**Flange-mounted air cylinder for light automation**

**Who and why**
- Machine builders need a compact double-acting air cylinder to push, clamp and shift guided loads.
- It bolts to a front panel with its rod passing through. Volume is 20,000 a year.

**Performance**
- Stroke: 50 mm, +1.4/0.
- Theoretical push: 400 N at 0.5 MPa and 800 N at 1.0 MPa. Pull: at least 300 N at 0.5 MPa.
- Guided payload up to 5 kg, speed up to 750 mm/s. The cylinder stops the load itself at both ends.
- Side load at the rod end: up to 10 N. The rod may turn freely.

**Air and surroundings**
- Filtered air without oil mist, 0.05 to 1.0 MPa. It must run smoothly at the lowest pressure.
- Proof pressure: 1.5 MPa.
- Indoor factory air with dust, -10 to 70 °C.

**Size and mass**
- Retracted: at most 190 mm long, 85 mm wide and 45 mm high.
- At most 0.5 kg with its mounting parts.

**Must fit**
- Panel: 40 mm opening, two M6 tapped holes 60 mm apart.
- Rod end: M10 x 1.25, for ISO 8139 rod eyes and ISO 8140 clevises.
- Air fittings: R 1/8 to ISO 7-1, which screw in up to 7.4 mm. Both ports on one side.
- Rear end: M26 x 1.5 male thread for the customer's bracket.

**Service and delivery**
- No regreasing. A worn rod seal can be renewed at the bench with hand tools.
- Ports arrive closed against dirt and are opened without tools.
- Identification is readable from the port side.

**Design reasoning**

**1. Bore and loads**

A push of 400 N at 0.5 MPa needs 800 mm², a 31.9 mm circle. The next preferred bore is 32 mm; a 25 mm bore gives only 245 N.

- Push: 804 mm² x 1.0 MPa = 804 N, or 402 N at 0.5 MPa.
- Pull with an 11.96 mm rod: 692 mm² x 0.5 MPa = 346 N.
- Proof: 804 mm² x 1.5 MPa = 1,206 N trying to part tube and covers.
- End blow: I estimate 3.3 kN at 1.45 J and 1.0 MPa, still to be tested. This, not the proof pressure, is the worst load on the end joints.

**2. Holding the barrel together**

Three layouts can close a 32 mm tube.

- *Tie rods and square heads.* Heads of about 40 mm square add 45 g of aluminium, and four M5 rods add about 65 g. That takes the cylinder to about 0.54 kg, over the limit.
- *Covers screwed to the tube.* A 1 mm pitch thread is 0.61 mm deep and leaves 0.24 mm of a 0.85 mm wall. The tube would have to be much thicker, and each joint would need a gasket.
- *Rolled joints.* The tube's end is rolled into a channel in the cover, then a lip of the cover is rolled over it. This needs no screws.

I choose rolling. The price is a barrel that cannot be opened, so the rod seal must come out from the front.

The tube is drawn 304, 33.7 mm outside. At proof its hoop stress is 1.5 x 16 / 0.85 = 28 MPa. Each channel is 1 mm deep with a 45° flank. The flank's projected area is 97 mm², so a 3.3 kN blow bears on it with 34 MPa.

The seal is metal on metal. The spigot is 32.08 mm in a 32 mm bore and stretches the tube. The oversize also keeps it tight in the cold, when aluminium shrinks more than steel.

**3. The length budget**

Each cover takes 22 mm from shoulder to spigot end. The piston takes 11.4 mm, two bumpers 9.2 mm each, and the travel 50.2 mm. Together that is 124 mm between shoulders.

The lengths can stray by about 0.45 mm either way, and air thrust squeezes the bumpers by 0.8 mm. Left so, a travel that never falls below 50 mm could end in a stroke of 50 + 0.9 + 0.8 = 51.7 mm, over the limit. The tube is therefore faced to five lengths, 0.2 mm apart, and picked to suit the gauged covers, piston and bumpers. The step leaves ± 0.1 mm, facing and gauging another ± 0.1 mm, so the stroke from bumper contact to bumper contact stays within 50 to 50.4 mm.

**4. Stopping the load**

Air cushions would need a spear, a seal and a needle valve at each end. Urethane bumpers do it with one moulding per end. With 0.14 kg of rod and piston, 5 kg at 750 mm/s carries 1.45 J. Bumpers 4 mm thick would take about 0.65 J at 3.3 kN, enough for 5 kg at 500 mm/s but only 2.2 kg at 750 mm/s.

Reckoned as plain springs, 4 mm bumpers give 0.65 / (1.65 - 0.80) = 0.76 mm in a blow, and 1.45 J needs 1.45 / (1.65 - 0.80) = 1.7 mm. A ring of the same section gives in proportion to its height, so it must be 4 x 1.7 / 0.76 = 8.9 mm high. The bumpers are 9.2 mm thick. Under steady air at 1.0 MPa they give 1.7 x (0.80 + 0.69) / 3.3 = 0.8 mm together, so the stroke should reach 51.2 mm at most; blow and stroke are both still to be tested.

The bumpers ride on the piston. Four channels in each face, 4 x 1.2 mm, let air reach the whole piston when it starts back. The rear bumper's retaining ring sits 6.7 mm below the striking face, so a blow that squeezes the bumper by 1.7 mm does not bring it to the cover.

**5. Guiding the rod**

An oil-filled bronze bushing guides the rod, and a split acetal ring guides the piston. At full stroke they stand 39.5 mm apart, with the rod tip 95.2 mm ahead of the bushing's middle. A 10 N side load then puts 24 N on the ring and 34 N on the bushing, or 34 / (12 x 8) = 0.4 MPa. The payload still needs its own guide.

**6. Sealing at 0.05 MPa**

At 0.05 MPa the pull is only 35 N. The piston seal therefore has a narrow round crown, squeezed 0.3 mm by the bore. The rod seal is a U-cup with a wiper lip on the same ring. I estimate 25 N to start both when greased, still to be tested.

The rod seal sits in a counterbore open to the front, behind a washer and a retaining ring. The rod's spanner flats end in 30° ramps so that a new seal slides over them.

**7. Joining piston and rod**

The piston seats on the rod's shoulder, centred by a 9 mm pilot and drawn up by an M8 x 1 stud. Tightening to 7 N m gives about 7 / (0.18 x 0.008) = 4.9 kN. At the front stop the payload pulls with about 3.3 - 0.8 = 2.5 kN, so the joint stays closed. Adhesive locks the thread and a small O-ring seals the pilot.

**8. Ports and mounting**

Each port is tapped Rp 1/8 through a 9.25 mm wall, so a fitting that enters 7.4 mm cannot bottom.

The flange is 75 x 40 x 4 mm, clamped against the front shoulder by a nut on an M26 x 1.5 nose. The nut is 37 mm across corners and enters the 40 mm opening.

A blow at the rear stop pulls the flange off the panel with about 3.3 - 0.7 = 2.6 kN. With the nut tight, the plate bends just outside it: 1,300 N x 14 mm / 107 mm³ = 170 MPa, against 355 MPa yield. With the nut loose, the 13.8 mm left beside the bore takes the bending: 1,300 x 21 / 36.8 = 740 MPa, and it yields. The nut must be kept tight, or the cylinder could tear off its panel. Its thread is therefore locked with anaerobic adhesive, and with an activator, since the adhesive sets slowly on nickel and anodised aluminium. Before release its tightening torque has to be set by a test under repeated blows.

**Making 20,000 a year**

- **Covers:** 6061-T4, turned, then milled for flats and port, tumbled and anodised. The soft temper lets the lip roll without cracking; a die casting would be too brittle there.
- **Tube:** drawn tube, faced to one of the five lengths, chamfered and honed. Its mouths open to 32.8 mm, wider than the free piston seal at 32.6 mm.
- **Rod:** C45, turned and milled, then ground to 11.92 mm. Chrome brings it to 11.96 mm.
- **Piston:** 6061-T6. All outer grooves are cut in one chucking, so they run true.
- **Rod seal and piston seal:** moulded nitrile, tumbled to remove flash.
- **Bumpers, wear ring, port plugs:** injection moulded in TPU, acetal and LDPE.
- **Flange and seal retainer:** stamped from S355 and DC01, nickel plated.
- **Nut:** cold formed C10C, tapped, nickel plated.
- **Label:** PET film, printed and die cut. Four lines along the cylinder are to give the maker, "32 x 50", "max. 1.0 MPa" and the batch number. In 2.5 mm letters with 1.5 mm between lines they take 14.5 of the label's 22 mm.
- **Bought:** bushing 12 x 14 x 8, retaining rings DIN 472 21 x 1 and DIN 471 14 x 1, O-ring 7 x 1.

There are no cables. Hoses, valve and throttles belong to the machine.

**Assembly**

1. Put the front bumper and O-ring on the rod. Screw on the piston with adhesive, using a pin spanner.
2. Add rear bumper, its ring, piston seal and wear ring.
3. Press the bushing into the front cover and pass the cover over the rod.
4. Gauge both covers and the piston with its bumpers, and pick the tube's length. Grease, then press on the tube and the rear cover with the ports in line. Roll both joints.
5. Fit rod seal, washer and retaining ring from the front, with a thimble over the rod's thread.
6. Prove at 1.5 MPa, leak test at 1.0 MPa, run at 0.05 MPa.
7. Add flange, nut with adhesive, label and plugs.

For service, only step 5 is undone.

**Check against the brief**

| Target | Verdict |
|---|---|
| Stroke 50 mm, +1.4/0 | 50.2 ± 0.2 mm at bumper contact; to be tested at 1.0 MPa, where it should reach 51.2 mm at most |
| Push 400 and 800 N | Met, 402 and 804 N |
| Pull 300 N at 0.5 MPa | Met, 346 N |
| 5 kg, up to 750 mm/s | To be tested; the 9.2 mm bumpers are reckoned to take the 1.45 J |
| Stops its own load | To be tested: bumpers, rolled joints and flange under repeated blows |
| 10 N side load | Met, 0.4 MPa on the bushing; at 0.75 m/s that makes 0.3 MPa m/s, and oil-filled bronze takes about 1.8 |
| Runs at 0.05 MPa | To be tested on every cylinder; about 10 N in hand without side load |
| Proof 1.5 MPa | To be tested on every cylinder; tube at 28 MPa |
| -10 to 70 °C, dust, no regreasing | To be tested |
| 190 x 85 x 45 mm | Met, 182 x 75 x 40 mm |
| 0.5 kg | Met, about 0.43 kg |
| Panel, rod end, fittings, rear thread | Met: 37 mm nut in the 40 mm opening, 7 mm holes 60 mm apart for M6, rod end M10 x 1.25, 9.25 mm deep ports for 7.4 mm of fitting, rear thread M26 x 1.5 |
| Rod seal renewable | Met, from the front |
| Ports closed, opened by hand | Grip to be tested, about 10 N |
| Identification on the port side | Open: the label lies between the ports with room for the four lines, but their print is not in the model yet and must be drawn before release |

The weakest points are the ungasketed tube joints, which only the leak test proves, and the flange if its nut works loose. The nut's tightening torque is not yet set, and the model does not have it.

design.py (build123d, millimetres) builds the pieces and their assembly, and ends with product, the parts list, where each made piece names the folder of its shop programs. Its other words: bodies: what moves as one, the first standing still; joins: how the copies of a body hold; joints: a tree, each at 0 in the pose drawn; loose: taken away before the rest moves; flexible: thin and springy; stops: copies that meet at the end of a range; order: each copy with the way it comes from, and how far; show: about six seconds of the product at work; stands: false if it is held, hung or bolted down; mounted: what a wall, door or bench holds; set: formed after fitting; carries: the load of its use; yearly: how many are made in a year; spec: the ratings, loads, sizes and flows of such a product; drives: what moves each axis; tools: tool points with their payload; tolerances: datums, sizes and fits that matter, by piece.

FILE: design.py
"""Double-acting round-body air cylinder, 32 mm bore, 50 mm stroke, with a rod-side flange."""

import math

from build123d import *


# Main sizes. In the assembly x = 0 is the front shoulder, and the rod points to -x.
BORE = 32
STROKE = 50
TRAVEL = STROKE + 0.2  # +-0.2; the stroke is held to +1.4/0, and air thrust squeezes the bumpers by 0.8 together
BODY_L = 74 + STROKE
WORKING_MPA = 0.5
HIGHEST_MPA = 1.0
EDGE = 0.3
LEAD_IN = 0.5

# Tube
TUBE_D = 33.7
TUBE_WALL = (TUBE_D - BORE) / 2
TUBE_MOUTH_D = 32.8  # a lead-in wider than the free piston seal
SEAL_RAMP = 30  # degrees, wherever a seal is pushed over an edge

# Covers: z = 0 is the shoulder, +z points into the tube
COVER_D = 37.5
COVER_FLATS = 34.5  # four flats
COVER_L = 15
NOSE_D = 26  # M26 x 1.5, ISO 261, with a 26 h8 pilot at its root
NOSE_PITCH = 1.5
NOSE_L = 13
NOSE_THREAD_L = 10.5
NOSE_CHAMFER = 1
SPIGOT_D = BORE + 0.08  # h8, pressed into the tube, whose stretched wall stays tight on it also in the cold
SPIGOT_Z = COVER_L + 7
ROOM_D = 16  # air room under each port
ROOM_Z = 3  # the whole port opens into the room

# Crimp: the tube's end is rolled into a channel, then a fin of the cover is rolled over it as a lip
FIN_T = 1.1
CHANNEL_DEPTH = 1  # with a flank at 45 degrees
CHANNEL_W = 1.9
CHANNEL_D = BORE - 2 * CHANNEL_DEPTH
TUBE_SEAT_Z = COVER_L + FIN_T
TUBE_L = BODY_L - 2 * TUBE_SEAT_Z  # the middle one of five lengths, 0.2 apart, picked to hold the travel
NECK_D = TUBE_D - 2 * CHANNEL_DEPTH
NECK_L = CHANNEL_W - TUBE_WALL * math.tan(math.radians(45 / 2))
COLLAR_D = 34.3
COLLAR_L = 1.4
COLLAR_BLEND_R = 1.2  # left by the roller
LIP_D = 33.4
LIP_SLOPE_L = 0.7
LIP_END_Z = COVER_L + 3.3

# Ports for R 1/8 fittings, ISO 7-1, which go in 7.4 at most
PORT_D = 9.728
PORT_PITCH = 0.907
PORT_Z = 8
PORT_MOUTH_D = 10.4
PORT_THREAD_L = (COVER_FLATS - ROOM_D) / 2  # full thread right through the wall
PORT_DRILL_D = 8.6  # the thread's crests
DRILL_POINT = 140

# Front cover from the nose's tip inward: retaining ring, retainer, rod seal, land, bushing
RING_BORE_D = 21  # bore and groove to DIN 472, 21 x 1
RING_GROOVE_D = 22
RING_GROOVE_W = 1.1
RING_T = 1
RING_Z = -NOSE_L + 1.5
RING_FORM = dict(back_w=2.4, end_w=1.4, lug_w=4.2, eye_d=2, gap_angle=50)
RETAINER_D = RING_BORE_D - 0.2
RETAINER_BORE_D = 14.2  # clears the seal's wiper lip wherever the retainer lies
RETAINER_T = 1
RETAINER_Z = RING_Z + RING_GROOVE_W
ROD_CLEAR_D = 12.5
SEAL_SEAT_D = 18
SEAL_SEAT_L = 4.4
SEAL_SEAT_Z = RETAINER_Z + RETAINER_T
LAND_L = 1
BUSHING_D = 14  # seat H7
BUSHING_L = 8  # its seat ends short of the port
BUSHING_PRESS = 0.04  # s7; pressed in on a mandrel, its bore closes to 12 H7
BUSHING_Z = SEAL_SEAT_Z + SEAL_SEAT_L + LAND_L

# Rod seal as moulded, a U-cup with a wiper lip on its outer side: z = 0 is its heel
ROD_SEAL_L = 4
ROD_SEAL_HEEL_L = 2.3
ROD_SEAL_HEEL_PLAY = 0.15  # a pocket of grease between the lips
ROD_SEAL_FLARE = 0.3  # each lip's preload
ROD_SEAL_LIP_T = 0.8
ROD_SEAL_ROOT_W = 0.4
WIPER_L = RETAINER_T  # it reaches out through the retainer
WIPER_BORE_D = 11.6  # its edge grips the rod

# Piston: z = 0 is its front face
PISTON_D = BORE - 0.6
PISTON_L = 11.4
SEAL_GROOVE_Z = 2.5  # the land ahead of it takes the front bumper's blow
SEAL_GROOVE_D = 25
SEAL_GROOVE_W = 2.7
WEAR_GROOVE_Z = 6.2
WEAR_GROOVE_D = 29
WEAR_GROOVE_W = 4.2
HUB_D = 14  # hub and groove to DIN 471, 14 x 1
HUB_GROOVE_D = 13.4
HUB_RING_FORM = dict(back_w=2.1, end_w=1.2, lug_w=3.5, eye_d=1.7, gap_angle=30)
HUB_L = 7
PISTON_BORE_D = 9  # H7
PISTON_BORE_L = 6.4  # the thread takes the rest
SPANNER_HOLE_D = 3  # two in the rear face, for a pin spanner
SPANNER_HOLE_L = 3
SPANNER_HOLE_SPAN = 19

# Piston seal as moulded: a foot, a stem with a round crown, and ribs that let the air down its sides
PISTON_SEAL_H = 3.8  # +-0.05, 70 Shore A: squeezed 0.3 by the bore, and further by the air
PISTON_SEAL_W = 2.4
PISTON_SEAL_FOOT_H = 1.1
PISTON_SEAL_STEM_W = 1.5
PISTON_SEAL_RIB_H = 2.8
PISTON_SEAL_RIB_W = 2
PISTON_SEAL_RIBS = 12

# Wear ring
WEAR_RING_D = BORE - 0.2  # stays free at the mould's tolerance and at 70 C
WEAR_RING_W = 4
WEAR_RING_GAP = 2

# Bumpers: z = 0 lies on the piston
BUMPER_T = (BODY_L - 2 * SPIGOT_Z - TRAVEL - PISTON_L) / 2  # at least 8.9, to take 1.45 J at 3.3 kN
BUMPER_D = 29.5
BUMPER_RECESS_D = 22
BUMPER_DRAFT = 1
BUMPER_CHANNELS = 4  # they lead the air to the whole piston at the end of the stroke
BUMPER_CHANNEL_W = 4
BUMPER_CHANNEL_DEPTH = 1.2
FRONT_WEB_T = 2.8
REAR_WEB_T = 1.5
REAR_BUMPER_BORE_D = HUB_D - 0.4  # stretched onto the hub

# Rod: z = 0 is its tip
ROD_D = 12
CHROME = 0.02
ROD_PLAY = 0.04  # in the bushing
ROD_GROUND_D = ROD_D - ROD_PLAY - 2 * CHROME  # the chrome adds to this
ROD_OUT = 45
ROD_END_D = 10  # M10 x 1.25, ISO 261, for ISO 8139 rod eyes and ISO 8140 clevises
ROD_END_PITCH = 1.25
ROD_END_L = 22
ROD_THREAD_L = 19.5
ROD_CHAMFER = 0.9
ROD_LEAD_L = 1.6  # a cone that eases the rod seal on
ROD_FLATS = 10  # for a 10 mm spanner
ROD_FLATS_L = 5.5
PISTON_X = BODY_L - SPIGOT_Z - BUMPER_T - PISTON_L
ROD_SHOULDER_Z = ROD_OUT + PISTON_X
ROD_COLLAR_L = 1.5
ROD_GROOVE_D = 11  # holds the front bumper
ROD_GROOVE_W = FRONT_WEB_T - ROD_COLLAR_L
PILOT_D = PISTON_BORE_D - 0.03  # centres the piston
PILOT_L = 4.2
STUD_D = 8  # M8 x 1, ISO 261
STUD_PITCH = 1
STUD_THREAD_L = 12.4
STUD_CHAMFER = 0.7
STUD_END_Z = ROD_SHOULDER_Z + PISTON_L + HUB_L
GASKET_BORE = 7
GASKET_CORD = 1
GASKET_GROOVE_D = 7.4
GASKET_GROOVE_W = 1.3
GASKET_GROOVE_Z = ROD_SHOULDER_Z + 1.8

# Flange and mounting nut
FLANGE_L = 75
FLANGE_W = 40
FLANGE_T = 4
FLANGE_CORNER_R = 4
FLANGE_EDGE_R = 0.4  # left by the die and the tumbling
FLANGE_BORE_D = NOSE_D + 0.2
FLANGE_HOLE_D = 7  # for M6 screws, ISO 273 coarse
FLANGE_HOLE_SPAN = 60
NUT_FLATS = 32
NUT_T = 8
NUT_CHAMFER_ANGLE = 30
NUT_FACE_D = NUT_FLATS - 0.5
AXIS_Z = FLANGE_W / 2

# Port plug: z = 0 lies on the cover's flat
PLUG_RIM_D = 12
PLUG_RIM_T = 1
PLUG_NECK_D = 10.8
PLUG_NECK_L = 1.4  # holds the rim off the flat, so that a nail gets under it
PLUG_STEP_Z = 1.2
PLUG_WALL = 0.8
PLUG_L = 4.5
PLUG_SEAT_D = PORT_MOUTH_D - 0.2  # a cone that centres it in the port's countersink
PLUG_D = PORT_DRILL_D - 0.2  # clears the thread's crests
PLUG_RIBS = 3
PLUG_RIB_D = PORT_DRILL_D + 0.3  # the crests bite into the ribs alone, which hold about 10 N
PLUG_RIB_W = 0.6
PLUG_BAND_L = 3
PLUG_MOUTH_D = 7
PLUG_TIP_D = 7.6
PLUG_PIP_D = 3
PLUG_PIP_H = 0.3
PLUG_LIFT = 20

# Label
LABEL_X = 62
LABEL_L = 36
LABEL_W = 22
LABEL_T = 0.1
LABEL_CORNER_R = 1.5

ON_BASE = (Align.CENTER, Align.CENTER, Align.MIN)


def half_section(*corners):
    """The half section of a round piece about z, from its corners as (diameter, z)."""
    with BuildSketch(Plane.XZ) as section:
        with BuildLine():
            Polyline(*[(d / 2, z) for d, z in corners], close=True)
        make_face()
    return section.sketch


def band(inner_d, outer_d, z, width):
    """The half section of a plain ring or groove."""
    return half_section((inner_d, z), (outer_d, z), (outer_d, z + width), (inner_d, z + width))


def rim(builder, d, z):
    """The round edges of diameter d at height z."""
    return [e for e in builder.edges().filter_by(GeomType.CIRCLE) if abs(2 * e.radius - d) < 1e-3 and abs(e.arc_center.Z - z) < 1e-3]


def point_length(d):
    """The length of a drill's point."""
    return d / 2 / math.tan(math.radians(DRILL_POINT / 2))


def ramp_length(small_d, large_d):
    """The length of a seal's lead-in between two diameters."""
    return (large_d - small_d) / 2 / math.tan(math.radians(SEAL_RAMP))


def cover_body(rolled):
    """What both covers share. Until it is rolled, the lip stands up as a fin."""
    flank_z = TUBE_SEAT_Z + CHANNEL_W
    neck_z = TUBE_SEAT_Z + NECK_L
    lip_tip_d = NECK_D + 2 * (LIP_END_Z - neck_z)
    port_plane = Plane((COVER_FLATS / 2, 0, PORT_Z), z_dir=(1, 0, 0))
    with BuildPart() as cover:
        # Body with four spanner flats
        Cylinder(COVER_D / 2, COVER_L, align=ON_BASE)
        chamfer(rim(cover, COVER_D, 0), LEAD_IN)
        Box(COVER_FLATS, COVER_FLATS, COVER_L, align=ON_BASE, mode=Mode.INTERSECT)
        # Threaded nose
        with Locations((0, 0, -NOSE_L)):
            Cylinder(NOSE_D / 2, NOSE_L, align=ON_BASE)
        chamfer(rim(cover, NOSE_D, -NOSE_L), NOSE_CHAMFER)
        # Spigot with the crimp's channel
        revolve(half_section((0, COVER_L), (CHANNEL_D, COVER_L), (CHANNEL_D, flank_z), (SPIGOT_D, flank_z + CHANNEL_DEPTH),
                             (SPIGOT_D, SPIGOT_Z), (0, SPIGOT_Z)), Axis.Z)
        chamfer(rim(cover, SPIGOT_D, SPIGOT_Z), LEAD_IN)
        # Lip
        if rolled:
            revolve(half_section((CHANNEL_D, COVER_L), (COLLAR_D, COVER_L), (COLLAR_D, COVER_L + COLLAR_L),
                                 (LIP_D, COVER_L + COLLAR_L + LIP_SLOPE_L), (LIP_D, LIP_END_Z - (LIP_D - lip_tip_d) / 2),
                                 (lip_tip_d, LIP_END_Z), (NECK_D, neck_z), (NECK_D, TUBE_SEAT_Z), (CHANNEL_D, TUBE_SEAT_Z)), Axis.Z)
            fillet(rim(cover, COLLAR_D, COVER_L + COLLAR_L) + rim(cover, LIP_D, COVER_L + COLLAR_L + LIP_SLOPE_L), COLLAR_BLEND_R)
        else:
            revolve(band(CHANNEL_D, COVER_D, COVER_L, FIN_T), Axis.Z)
        # Air room
        with Locations((0, 0, ROOM_Z)):
            Cylinder(ROOM_D / 2, SPIGOT_Z - ROOM_Z, align=ON_BASE, mode=Mode.SUBTRACT)
        chamfer(rim(cover, ROOM_D, SPIGOT_Z), LEAD_IN)
        # Port, tapped through into the air room
        with Locations(port_plane):
            CounterSinkHole(PORT_D / 2, PORT_MOUTH_D / 2, COVER_FLATS / 2, counter_sink_angle=90)
    return cover.part


def make_front_cover(rolled=True):
    with BuildPart() as cover:
        add(cover_body(rolled))
        # Rod passage, and the bushing's seat from inside
        Hole(ROD_CLEAR_D / 2)
        with Locations((0, 0, BUSHING_Z)):
            Cylinder(BUSHING_D / 2, ROOM_Z - BUSHING_Z, align=ON_BASE, mode=Mode.SUBTRACT)
        # Seats of the rod seal and its retainer, open to the front, and the retaining ring's groove
        with Locations((0, 0, SEAL_SEAT_Z)):
            Cylinder(SEAL_SEAT_D / 2, SEAL_SEAT_L, align=ON_BASE, mode=Mode.SUBTRACT)
        with Locations((0, 0, -NOSE_L)):
            Cylinder(RING_BORE_D / 2, NOSE_L + SEAL_SEAT_Z, align=ON_BASE, mode=Mode.SUBTRACT)
        revolve(band(RING_BORE_D, RING_GROOVE_D, RING_Z, RING_GROOVE_W), Axis.Z, mode=Mode.SUBTRACT)
        chamfer(rim(cover, BUSHING_D, ROOM_Z) + rim(cover, SEAL_SEAT_D, SEAL_SEAT_Z), LEAD_IN)
        chamfer(rim(cover, RING_BORE_D, -NOSE_L), EDGE)
    return cover.part


def make_rear_cover(rolled=True):
    return cover_body(rolled)


def make_tube(rolled=True):
    """z = 0 is its front end. Until it is rolled, it is straight."""
    def side(neck_d, d, neck_l):
        front = [(neck_d, 0), (neck_d, neck_l), (d, neck_l + CHANNEL_DEPTH)]
        return front + [(across, TUBE_L - z) for across, z in reversed(front)]

    with BuildPart() as tube:
        if rolled:
            revolve(half_section(*side(NECK_D, TUBE_D, NECK_L), *reversed(side(CHANNEL_D, BORE, CHANNEL_W))), Axis.Z)
        else:
            mouth_l = ramp_length(BORE, TUBE_MOUTH_D)
            revolve(half_section((TUBE_D, 0), (TUBE_D, TUBE_L), (TUBE_MOUTH_D, TUBE_L), (BORE, TUBE_L - mouth_l),
                                 (BORE, mouth_l), (TUBE_MOUTH_D, 0)), Axis.Z)
    return tube.part


def make_rod():
    with BuildPart() as rod:
        # Threaded end, running length, and the piston's pilot and threaded stud
        Cylinder(ROD_END_D / 2, ROD_END_L, align=ON_BASE)
        with Locations((0, 0, ROD_END_L)):
            Cone(ROD_END_D / 2, ROD_GROUND_D / 2, ROD_LEAD_L, align=ON_BASE)
        with Locations((0, 0, ROD_END_L + ROD_LEAD_L)):
            Cylinder(ROD_GROUND_D / 2, ROD_SHOULDER_Z - ROD_END_L - ROD_LEAD_L, align=ON_BASE)
        with Locations((0, 0, ROD_SHOULDER_Z)):
            Cylinder(PILOT_D / 2, PILOT_L, align=ON_BASE)
            Cylinder(STUD_D / 2, STUD_END_Z - ROD_SHOULDER_Z, align=ON_BASE)
        with Locations((0, 0, ROD_SHOULDER_Z + PILOT_L)):
            Cone(PILOT_D / 2, STUD_D / 2, EDGE, align=ON_BASE)
        chamfer(rim(rod, ROD_END_D, 0), ROD_CHAMFER)
        chamfer(rim(rod, STUD_D, STUD_END_Z), STUD_CHAMFER)
        # Grooves of the front bumper and the piston gasket
        revolve(band(ROD_GROOVE_D, ROD_D, ROD_SHOULDER_Z - FRONT_WEB_T, ROD_GROOVE_W), Axis.Z, mode=Mode.SUBTRACT)
        revolve(band(GASKET_GROOVE_D, ROD_D, GASKET_GROOVE_Z, GASKET_GROOVE_W), Axis.Z, mode=Mode.SUBTRACT)
        # Spanner flats, which end in ramps for the rod seal's lips
        flats_end = ROD_END_L + ROD_FLATS_L
        with BuildSketch(Plane.YZ):
            Polygon((ROD_FLATS / 2, ROD_END_L), (ROD_D / 2, ROD_END_L), (ROD_D / 2, flats_end + ramp_length(ROD_FLATS, ROD_D)),
                    (ROD_FLATS / 2, flats_end), align=None)
            mirror(about=Plane.YZ)
        extrude(amount=ROD_D / 2, both=True, mode=Mode.SUBTRACT)
    return rod.part


def make_piston():
    with BuildPart() as piston:
        Cylinder(PISTON_D / 2, PISTON_L, align=ON_BASE)
        Cylinder(HUB_D / 2, PISTON_L + HUB_L, align=ON_BASE)
        Hole(STUD_D / 2)
        Cylinder(PISTON_BORE_D / 2, PISTON_BORE_L, align=ON_BASE, mode=Mode.SUBTRACT)
        for d, z in ((PISTON_D, 0), (PISTON_D, PISTON_L), (HUB_D, PISTON_L + HUB_L), (PISTON_BORE_D, 0), (STUD_D, PISTON_L + HUB_L)):
            chamfer(rim(piston, d, z), EDGE)
        # Grooves of the seal, the wear ring and the bumper's ring
        revolve(band(SEAL_GROOVE_D, BORE, SEAL_GROOVE_Z, SEAL_GROOVE_W), Axis.Z, mode=Mode.SUBTRACT)
        revolve(band(WEAR_GROOVE_D, BORE, WEAR_GROOVE_Z, WEAR_GROOVE_W), Axis.Z, mode=Mode.SUBTRACT)
        revolve(band(HUB_GROOVE_D, HUB_D, PISTON_L + REAR_WEB_T, RING_GROOVE_W), Axis.Z, mode=Mode.SUBTRACT)
        # Holes for the pin spanner
        with Locations((0, 0, PISTON_L)), GridLocations(SPANNER_HOLE_SPAN, 0, 2, 1):
            Hole(SPANNER_HOLE_D / 2, SPANNER_HOLE_L)
    return piston.part


def make_bushing():
    outer_d = BUSHING_D + BUSHING_PRESS
    with BuildPart() as bushing:
        Cylinder(outer_d / 2, BUSHING_L, align=ON_BASE)
        Hole(ROD_D / 2)
        chamfer(bushing.edges().filter_by(GeomType.CIRCLE), EDGE)
    return bushing.part


def make_rod_seal():
    heel_in, heel_out = ROD_D + 2 * ROD_SEAL_HEEL_PLAY, SEAL_SEAT_D
    lip_in, lip_out = ROD_D - 2 * ROD_SEAL_FLARE, SEAL_SEAT_D + 2 * ROD_SEAL_FLARE
    middle = (ROD_D + SEAL_SEAT_D) / 2
    with BuildPart() as seal:
        revolve(half_section((heel_in, 0), (heel_out, 0), (heel_out, ROD_SEAL_HEEL_L), (lip_out, ROD_SEAL_L),
                             (lip_in, ROD_SEAL_L), (heel_in, ROD_SEAL_HEEL_L)), Axis.Z)
        # The hollow between the lips faces the pressure
        revolve(half_section((middle - ROD_SEAL_ROOT_W, ROD_SEAL_HEEL_L), (middle + ROD_SEAL_ROOT_W, ROD_SEAL_HEEL_L),
                             (lip_out - 2 * ROD_SEAL_LIP_T, ROD_SEAL_L), (lip_in + 2 * ROD_SEAL_LIP_T, ROD_SEAL_L)), Axis.Z, mode=Mode.SUBTRACT)
        # The wiper lip faces outward, and strips the dust off the returning rod
        revolve(half_section((heel_in, 0), (WIPER_BORE_D, -WIPER_L), (WIPER_BORE_D + 2 * ROD_SEAL_LIP_T, -WIPER_L),
                             (heel_in + 2 * ROD_SEAL_LIP_T, 0)), Axis.Z)
    return seal.part


def make_piston_seal():
    """z = 0 is its middle plane."""
    root = SEAL_GROOVE_D / 2
    outward = (Align.MIN, Align.CENTER)
    with BuildPart() as seal:
        with BuildSketch(Plane.XZ):
            with Locations((root, 0)):
                Rectangle(PISTON_SEAL_FOOT_H, PISTON_SEAL_W, align=outward)
                Rectangle(PISTON_SEAL_H - PISTON_SEAL_STEM_W / 2, PISTON_SEAL_STEM_W, align=outward)
            with Locations((root + PISTON_SEAL_H - PISTON_SEAL_STEM_W / 2, 0)):
                Circle(PISTON_SEAL_STEM_W / 2)
        revolve(axis=Axis.Z)
        with BuildSketch():
            with PolarLocations(root + PISTON_SEAL_FOOT_H / 2, PISTON_SEAL_RIBS, start_angle=180 / PISTON_SEAL_RIBS):
                Rectangle(PISTON_SEAL_RIB_H - PISTON_SEAL_FOOT_H / 2, PISTON_SEAL_RIB_W, align=outward)
        extrude(amount=PISTON_SEAL_W / 2, both=True)
    return seal.part


def make_wear_ring():
    with BuildPart() as ring:
        with BuildSketch():
            Circle(WEAR_RING_D / 2)
            Circle(WEAR_GROOVE_D / 2, mode=Mode.SUBTRACT)
            Rectangle(BORE, WEAR_RING_GAP, align=(Align.MIN, Align.CENTER), mode=Mode.SUBTRACT)
        extrude(amount=WEAR_RING_W)
    return ring.part


def bumper_body(web_t):
    """A striking ring with air channels, round a thinner web."""
    lean = 2 * math.tan(math.radians(BUMPER_DRAFT))
    with BuildPart() as bumper:
        revolve(half_section((0, 0), (BUMPER_D, 0), (BUMPER_D - lean * BUMPER_T, BUMPER_T),
                             (BUMPER_RECESS_D + lean * (BUMPER_T - web_t), BUMPER_T), (BUMPER_RECESS_D, web_t), (0, web_t)), Axis.Z)
        with BuildSketch(Plane.XY.offset(BUMPER_T)):
            with PolarLocations(BUMPER_RECESS_D / 2, BUMPER_CHANNELS):
                Rectangle(BUMPER_RECESS_D / 2, BUMPER_CHANNEL_W)
        extrude(amount=-BUMPER_CHANNEL_DEPTH, mode=Mode.SUBTRACT)
    return bumper.part


def make_front_bumper():
    with BuildPart() as bumper:
        add(bumper_body(FRONT_WEB_T))
        # Its stepped bore snaps over the rod's collar
        Hole(ROD_GROOVE_D / 2)
        Cylinder(ROD_D / 2, ROD_COLLAR_L, align=ON_BASE, mode=Mode.SUBTRACT)
    return bumper.part


def make_rear_bumper():
    with BuildPart() as bumper:
        add(bumper_body(REAR_WEB_T))
        Hole(REAR_BUMPER_BORE_D / 2)
    return bumper.part


def make_seal_retainer():
    with BuildPart() as retainer:
        Cylinder(RETAINER_D / 2, RETAINER_T, align=ON_BASE)
        Hole(RETAINER_BORE_D / 2)
    return retainer.part


def make_flange():
    with BuildPart() as flange:
        with BuildSketch():
            RectangleRounded(FLANGE_W, FLANGE_L, FLANGE_CORNER_R)
        extrude(amount=FLANGE_T)
        fillet(flange.edges().filter_by(Plane.XY), FLANGE_EDGE_R)
        Hole(FLANGE_BORE_D / 2)
        with GridLocations(0, FLANGE_HOLE_SPAN, 1, 2):
            Hole(FLANGE_HOLE_D / 2)
    return flange.part


def nut_corners():
    """The nut's size across corners, and how far the chamfer falls there."""
    across = NUT_FLATS / math.cos(math.pi / 6)
    return across, (across - NUT_FACE_D) / 2 * math.tan(math.radians(NUT_CHAMFER_ANGLE))


def make_mounting_nut():
    across, fall = nut_corners()
    with BuildPart() as nut:
        with BuildSketch():
            RegularPolygon(NUT_FLATS / 2, 6, major_radius=False)
        extrude(amount=NUT_T)
        beyond = 2 * across - NUT_FACE_D
        revolve(half_section((0, 0), (NUT_FACE_D, 0), (beyond, 2 * fall), (beyond, NUT_T - 2 * fall), (NUT_FACE_D, NUT_T), (0, NUT_T)),
                Axis.Z, mode=Mode.INTERSECT)
        Hole(NOSE_D / 2)
        chamfer(rim(nut, NOSE_D, 0) + rim(nut, NOSE_D, NUT_T), EDGE)
    return nut.part


def make_port_plug():
    floor_d, floor_z = PLUG_TIP_D - 2 * PLUG_WALL, PLUG_WALL - PLUG_L
    step_d, top_z = PLUG_NECK_D - 2 * PLUG_WALL, PLUG_NECK_L + PLUG_RIM_T
    cone_z = (PLUG_D - PLUG_SEAT_D) / 2
    rib = half_section((PLUG_TIP_D, -PLUG_L), (PLUG_RIB_D, -PLUG_BAND_L), (PLUG_RIB_D, 0), (PLUG_TIP_D, 0))
    with BuildPart() as plug:
        # A stepped cup with a rim
        revolve(half_section((0, -PLUG_L), (PLUG_TIP_D, -PLUG_L), (PLUG_D, -PLUG_BAND_L), (PLUG_D, cone_z), (PLUG_SEAT_D, 0),
                             (PLUG_NECK_D, 0), (PLUG_NECK_D, PLUG_NECK_L), (PLUG_RIM_D, PLUG_NECK_L), (PLUG_RIM_D, top_z), (step_d, top_z),
                             (step_d, PLUG_STEP_Z), (PLUG_MOUTH_D, PLUG_STEP_Z), (floor_d, floor_z), (0, floor_z)), Axis.Z)
        fillet(rim(plug, PLUG_MOUTH_D, PLUG_STEP_Z), PLUG_WALL)
        fillet(rim(plug, PLUG_RIM_D, top_z) + rim(plug, step_d, top_z) + rim(plug, floor_d, floor_z), PLUG_WALL / 2)
        fillet(rim(plug, step_d, PLUG_STEP_Z) + rim(plug, PLUG_NECK_D, PLUG_NECK_L) + rim(plug, PLUG_D, cone_z), PLUG_WALL / 4)
        # Gripping ribs
        for k in range(PLUG_RIBS):
            revolve(rib.rotate(Axis.Z, (k + 0.5) * 360 / PLUG_RIBS), Axis.Z, math.degrees(2 * PLUG_RIB_W / PLUG_RIB_D))
        with Locations((0, 0, floor_z)):
            Cone(PLUG_PIP_D / 2, PLUG_PIP_D / 4, PLUG_PIP_H, align=ON_BASE)
    return plug.part


def make_label():
    """Wrapped on the tube about z, with its middle on +x."""
    radius = (TUBE_D + LABEL_T) / 2
    chord = 2 * radius * math.sin(LABEL_W / 2 / radius)
    corner_chord = 2 * radius * math.sin((LABEL_W / 2 - LABEL_CORNER_R) / radius)
    with BuildPart() as label:
        revolve(band(TUBE_D, TUBE_D + 2 * LABEL_T, -LABEL_L, 2 * LABEL_L).rotate(Axis.Z, -90), Axis.Z, 180)
        with BuildSketch(Plane.YZ):
            Rectangle(chord, LABEL_L - 2 * LABEL_CORNER_R)
            Rectangle(corner_chord, LABEL_L)
            with GridLocations(corner_chord, LABEL_L - 2 * LABEL_CORNER_R, 2, 2):
                Ellipse((chord - corner_chord) / 2, LABEL_CORNER_R)
        extrude(amount=TUBE_D, mode=Mode.INTERSECT)
    return label.part


def make_piston_gasket():
    with BuildPart() as gasket:
        Torus((GASKET_BORE + GASKET_CORD) / 2, GASKET_CORD / 2)
    return gasket.part


def circlip(groove_d, back_w, end_w, lug_w, eye_d, gap_angle, outward):
    """A tapered retaining ring as it sits in its groove; outward is 1 on a shaft and -1 in a bore."""
    seat_r = groove_d / 2
    free_r = seat_r + outward * (back_w + end_w) / 2
    offset = -outward * (back_w - end_w) / 2
    circles = sorted([(seat_r, 0), (free_r, offset)], reverse=True)
    spread = groove_d * math.tan(math.radians(gap_angle / 2))
    with BuildPart() as ring:
        with BuildSketch():
            for (radius, x), mode in zip(circles, (Mode.ADD, Mode.SUBTRACT)):
                with Locations((x, 0)):
                    Circle(radius, mode=mode)
            Polygon((0, 0), (groove_d, -spread), (groove_d, spread), align=None, mode=Mode.SUBTRACT)
            with PolarLocations(seat_r + outward * lug_w / 2, 2, -gap_angle / 2, 2 * gap_angle):
                Circle(lug_w / 2 - 0.05)
                Circle(eye_d / 2, mode=Mode.SUBTRACT)
        extrude(amount=RING_T)
    return ring.part


def make_retaining_ring():
    return circlip(RING_GROOVE_D, outward=-1, **RING_FORM)


def make_bumper_ring():
    return circlip(HUB_GROOVE_D, outward=1, **HUB_RING_FORM)


def on_axis(x, turn=0):
    """A place on the cylinder's axis: the piece's z points to the rear, its x upward."""
    return Plane((x, 0, AXIS_Z), x_dir=(0, 0, 1), z_dir=(1, 0, 0)).location * Rot(0, 0, turn)


PORT_FACE_Z = AXIS_Z + COVER_FLATS / 2
PORTS_X = (PORT_Z, BODY_L - PORT_Z)

if __name__ == "__main__":
    port_plug = make_port_plug()
    assembly = Compound(children=[
        on_axis(TUBE_SEAT_Z) * make_tube(),  # Tube-1
        on_axis(0) * make_front_cover(),  # Front cover-1
        on_axis(BODY_L) * Rot(180, 0, 0) * make_rear_cover(),  # Rear cover-1
        on_axis(BUSHING_Z) * make_bushing(),  # Bushing-1
        on_axis(SEAL_SEAT_Z) * make_rod_seal(),  # Rod seal-1
        on_axis(RETAINER_Z) * make_seal_retainer(),  # Seal retainer-1
        on_axis(RETAINER_Z - RING_T) * make_retaining_ring(),  # Retaining ring-1
        on_axis(-ROD_OUT) * make_rod(),  # Rod-1
        on_axis(PISTON_X) * make_piston(),  # Piston-1
        on_axis(GASKET_GROOVE_Z + GASKET_GROOVE_W / 2 - ROD_OUT) * make_piston_gasket(),  # Piston gasket-1
        on_axis(PISTON_X + SEAL_GROOVE_Z + SEAL_GROOVE_W / 2) * make_piston_seal(),  # Piston seal-1
        on_axis(PISTON_X + WEAR_GROOVE_Z + (WEAR_GROOVE_W - WEAR_RING_W) / 2) * make_wear_ring(),  # Wear ring-1
        on_axis(PISTON_X) * Rot(180, 0, 0) * make_front_bumper(),  # Front bumper-1
        on_axis(PISTON_X + PISTON_L) * make_rear_bumper(),  # Rear bumper-1
        on_axis(PISTON_X + PISTON_L + REAR_WEB_T) * make_bumper_ring(),  # Bumper ring-1
        on_axis(-FLANGE_T) * make_flange(),  # Flange-1
        on_axis(-FLANGE_T - NUT_T, turn=30) * make_mounting_nut(),  # Mounting nut-1
        on_axis(LABEL_X) * make_label(),  # Label-1
        *[Location((x, 0, PORT_FACE_Z)) * port_plug for x in PORTS_X],  # Port plug
    ])

PISTON_AREA = math.pi * BORE ** 2 / 4
FRONT, REAR, UP = [-1, 0, 0], [1, 0, 0], [0, 0, 1]
COVER_THREADS = [
    {"male": True, "d": NOSE_D, "pitch": NOSE_PITCH, "from": [0, 0, -NOSE_L], "to": [0, 0, NOSE_THREAD_L - NOSE_L]},
    {"male": False, "d": PORT_D, "pitch": PORT_PITCH, "from": [COVER_FLATS / 2, 0, PORT_Z], "to": [COVER_FLATS / 2 - PORT_THREAD_L, 0, PORT_Z]},
]

product = {
    "name": "Air cylinder 32 x 50 with rod-side flange",
    "yearly": 20000,
    "pieces": {
        "Tube": {"folder": "tube", "material": "stainless steel 304", "finish": "polished stainless steel", "set": True},
        # The covers are left in the T4 temper, so that their lips roll without cracking
        "Front cover": {"folder": "front_cover", "material": "aluminium 6061-T4", "finish": "anodised aluminium", "set": True, "threads": COVER_THREADS},
        "Rear cover": {"folder": "rear_cover", "material": "aluminium 6061-T4", "finish": "anodised aluminium", "set": True, "threads": COVER_THREADS},
        "Bushing": {"bought": f"oil-filled sintered bronze bushing {ROD_D} x {BUSHING_D} x {BUSHING_L}", "material": "sintered bronze", "finish": "bronze"},
        "Rod seal": {"folder": "rod_seal", "material": "rubber NBR", "finish": "black rubber"},
        "Seal retainer": {"folder": "seal_retainer", "material": "steel DC01", "finish": "nickel"},
        "Retaining ring": {"bought": "internal retaining ring DIN 472 21 x 1", "material": "spring steel", "finish": "blackened steel", "flexible": True},
        "Rod": {"folder": "rod", "material": "steel C45", "finish": "chrome",
                "threads": [{"male": True, "d": ROD_END_D, "pitch": ROD_END_PITCH, "from": [0, 0, 0], "to": [0, 0, ROD_THREAD_L]},
                            {"male": True, "d": STUD_D, "pitch": STUD_PITCH, "from": [0, 0, STUD_END_Z], "to": [0, 0, STUD_END_Z - STUD_THREAD_L]}]},
        "Piston": {"folder": "piston", "material": "aluminium 6061-T6", "finish": "aluminium",
                   "threads": [{"male": False, "d": STUD_D, "pitch": STUD_PITCH, "from": [0, 0, PISTON_BORE_L], "to": [0, 0, PISTON_L + HUB_L]}]},
        "Piston gasket": {"bought": f"ORING {GASKET_BORE}x{GASKET_CORD}", "material": "rubber NBR"},
        "Piston seal": {"folder": "piston_seal", "material": "rubber NBR", "finish": "black rubber"},
        "Wear ring": {"folder": "wear_ring", "material": "acetal (POM)", "finish": "white plastic", "flexible": True},
        "Front bumper": {"folder": "front_bumper", "material": "TPU", "finish": "#d9b25f plastic"},
        "Rear bumper": {"folder": "rear_bumper", "material": "TPU", "finish": "#d9b25f plastic"},
        "Bumper ring": {"bought": "stainless external retaining ring DIN 471 14 x 1", "material": "stainless spring steel 301", "finish": "stainless steel", "flexible": True},
        "Flange": {"folder": "flange", "material": "structural steel S355", "finish": "nickel"},
        "Mounting nut": {"folder": "mounting_nut", "material": "cold-heading steel C10C", "finish": "nickel",
                         "threads": [{"male": False, "d": NOSE_D, "pitch": NOSE_PITCH, "from": [0, 0, 0], "to": [0, 0, NUT_T]}]},
        "Label": {"folder": "label", "material": "PET", "finish": "#c9d1dc plastic"},
        "Port plug": {"folder": "port_plug", "material": "LDPE", "finish": "#15995a plastic"},
    },
    "bodies": {
        "barrel": ["Tube-1", "Front cover-1", "Rear cover-1"],
        "piston rod": ["Rod-1", "Piston-1", "Piston gasket-1", "Piston seal-1", "Wear ring-1", "Front bumper-1", "Rear bumper-1", "Bumper ring-1"],
        "front plug": ["Port plug-1"],
        "rear plug": ["Port plug-2"],
    },
    "joins": [
        # The pressed spigots and the crimps behind them seal metal on metal
        ["Tube-1", "Front cover-1", "crimp"],
        ["Tube-1", "Rear cover-1", "crimp"],
        ["Bushing-1", "Front cover-1", "press"],
        ["Retaining ring-1", "Front cover-1", "snap"],
        ["Label-1", "Tube-1", "glue"],
        # The nut's thread is locked with anaerobic adhesive and an activator, so that the flange stays clamped
        ["Mounting nut-1", "Front cover-1", "glue"],
        # The piston is screwed to the rod's shoulder with 7 N m, and its thread is bonded with anaerobic adhesive
        ["Rod-1", "Piston-1", "glue"],
        ["Front bumper-1", "Rod-1", "snap"],
        ["Wear ring-1", "Piston-1", "snap"],
        ["Bumper ring-1", "Piston-1", "snap"],
    ],
    "joints": [
        # The air slides the rod; nothing keeps it from spinning
        {"name": "rod", "type": "turn-slide", "on": "barrel", "moves": "piston rod", "at": [0, 0, AXIS_Z], "axis": FRONT, "range": [0, TRAVEL]},
        # The shipping plugs are pulled before the cylinder is piped
        *[{"name": plug, "type": "slide", "on": "barrel", "moves": plug, "at": [x, 0, PORT_FACE_Z], "axis": UP, "range": [0, PLUG_LIFT], "loose": True}
          for plug, x in zip(("front plug", "rear plug"), PORTS_X)],
    ],
    "stops": [
        {"joint": "rod.slide", "at": 0, "between": ["Rear bumper-1", "Rear cover-1"]},
        {"joint": "rod.slide", "at": TRAVEL, "between": ["Front bumper-1", "Front cover-1"]},
    ],
    # Supply: air at 0.05 to 1.0 MPa from the machine's five-port valve. The rear port extends the rod, the front port retracts it.
    # There is no cable, board, sensor or brake: without air the rod holds no load.
    # Rated and peak are the push at 0.5 and 1.0 MPa before about 25 N that the greased seals take to start; the pull is 346 and 692 N
    "drives": [{"joint": "rod.slide", "by": ["Tube-1", "Piston-1"], "rated": round(WORKING_MPA * PISTON_AREA),
                "peak": round(HIGHEST_MPA * PISTON_AREA), "speed": 750, "brake": False}],
    # The payload runs on a guide of its own, and the bumpers are reckoned to take its 1.45 J at 750 mm/s
    "tools": [{"on": "Rod-1", "at": [-ROD_OUT, 0, AXIS_Z], "payload_kg": 5}],
    # Greased for life with 2.5 g of NLGI 2 lithium soap grease: the tube's bore, the piston's seal and wear ring before the tube goes on,
    # the rod, and the rod seal all over and between its lips
    "order": [
        {"group": "piston rod", "steps": [
            {"put": ["Rod-1"]},
            {"put": ["Front bumper-1"], "from": REAR, "travel": 30},
            {"put": ["Piston gasket-1"], "from": REAR, "travel": 20},
            {"put": ["Piston-1"], "from": REAR, "travel": 25},
            {"put": ["Rear bumper-1"], "from": REAR, "travel": 12},
            {"put": ["Bumper ring-1"], "from": REAR, "travel": 10},
            {"put": ["Piston seal-1"], "from": REAR, "travel": 22},
            {"put": ["Wear ring-1"], "from": REAR, "travel": 18},
        ]},
        {"group": "front head", "steps": [
            {"put": ["Front cover-1"]},
            {"put": ["Bushing-1"], "from": REAR, "travel": 32},
        ]},
        {"put": ["@piston rod"]},
        {"put": ["@front head"], "from": FRONT, "travel": 75},
        # The tube is pressed on straight, a fixture on the flats lines up the ports, and both crimps are rolled once the rear cover is in
        {"put": ["Tube-1"], "from": REAR, "travel": 100},
        {"put": ["Rear cover-1"], "from": REAR, "travel": 15},
        # A thin thimble covers the rod's thread while the seal goes on
        {"put": ["Rod seal-1"], "from": FRONT, "travel": 45},
        {"put": ["Seal retainer-1"], "from": FRONT, "travel": 45},
        {"put": ["Retaining ring-1"], "from": FRONT, "travel": 45},
        # Each cylinder is now proved at 1.5 MPa, tested for leaks at 1.0 MPa and run at 0.05 MPa
        {"put": ["Flange-1"], "from": FRONT, "travel": 50},
        {"put": ["Mounting nut-1"], "from": FRONT, "travel": 50},
        {"put": ["Label-1"], "from": UP, "travel": 15},
        {"put": ["Port plug-1", "Port plug-2"], "from": UP, "travel": 15},
    ],
    "show": [
        {"move": {"front plug": PLUG_LIFT, "rear plug": PLUG_LIFT, "rod.turn": 90}, "seconds": 1},
        {"move": {"rod.slide": TRAVEL}, "seconds": 1.3},
        {"move": {"rod.slide": 0}, "seconds": 1.3},
        {"move": {"rod.slide": TRAVEL}, "seconds": 0.6},
        {"move": {"rod.slide": 0}, "seconds": 0.6},
        {"move": {"front plug": 0, "rear plug": 0, "rod.turn": 0}, "seconds": 1},
    ],
    "carries": [{"on": ["Rod-1"], "newtons": round(HIGHEST_MPA * PISTON_AREA), "way": REAR}, {"on": ["Rod-1"], "newtons": 10}],
    "tolerances": {"Front cover": {"features": [
        # Only its press fit keeps the bushing in its seat
        {"at": [0, 0, (BUSHING_Z + ROOM_Z) / 2], "d": BUSHING_D, "size": "H7"},
        # The lip is rolled down until it lies on the tube's neck, and takes its size from that
        {"at": [0, 0, TUBE_SEAT_Z + NECK_L / 2], "d": NECK_D, "size": "JS13"},
    ]}},
    "stands": False,
    "mounted": ["Flange-1"],
    "spec": {
        "size": [ROD_OUT + BODY_L + NOSE_L, FLANGE_L, FLANGE_W],
        "grams": 450,
        # The ports are Rp 1/8, which has the diameter and pitch of G1/8
        "mates": [["Rod-1", "M10x1.25"], ["Rear cover-1", "M26x1.5"], ["Front cover-1", "G1/8"], ["Rear cover-1", "G1/8"], ["Flange-1", f"holes {FLANGE_HOLE_SPAN}"]],
        "loads": [{"in": "Tube-1", "bar": 10 * HIGHEST_MPA}, {"joint": "rod.slide", "newtons": round(HIGHEST_MPA * PISTON_AREA)}],
        "flows": [
            # Each port reaches the middle of the tube at one end of the stroke, and the piston shuts it off at the other
            {"of": "air", "bar": 10 * HIGHEST_MPA, "in": [x, 0, PORT_FACE_Z - (PLUG_L + PORT_THREAD_L) / 2], "out": [BODY_L / 2, 0, AXIS_Z + (BORE + ROD_D) / 4],
             "open": {"rod.slide": at}, "shut": {"rod.slide": TRAVEL - at}} for x, at in zip(PORTS_X, (0, TRAVEL))
        ],
    },
}
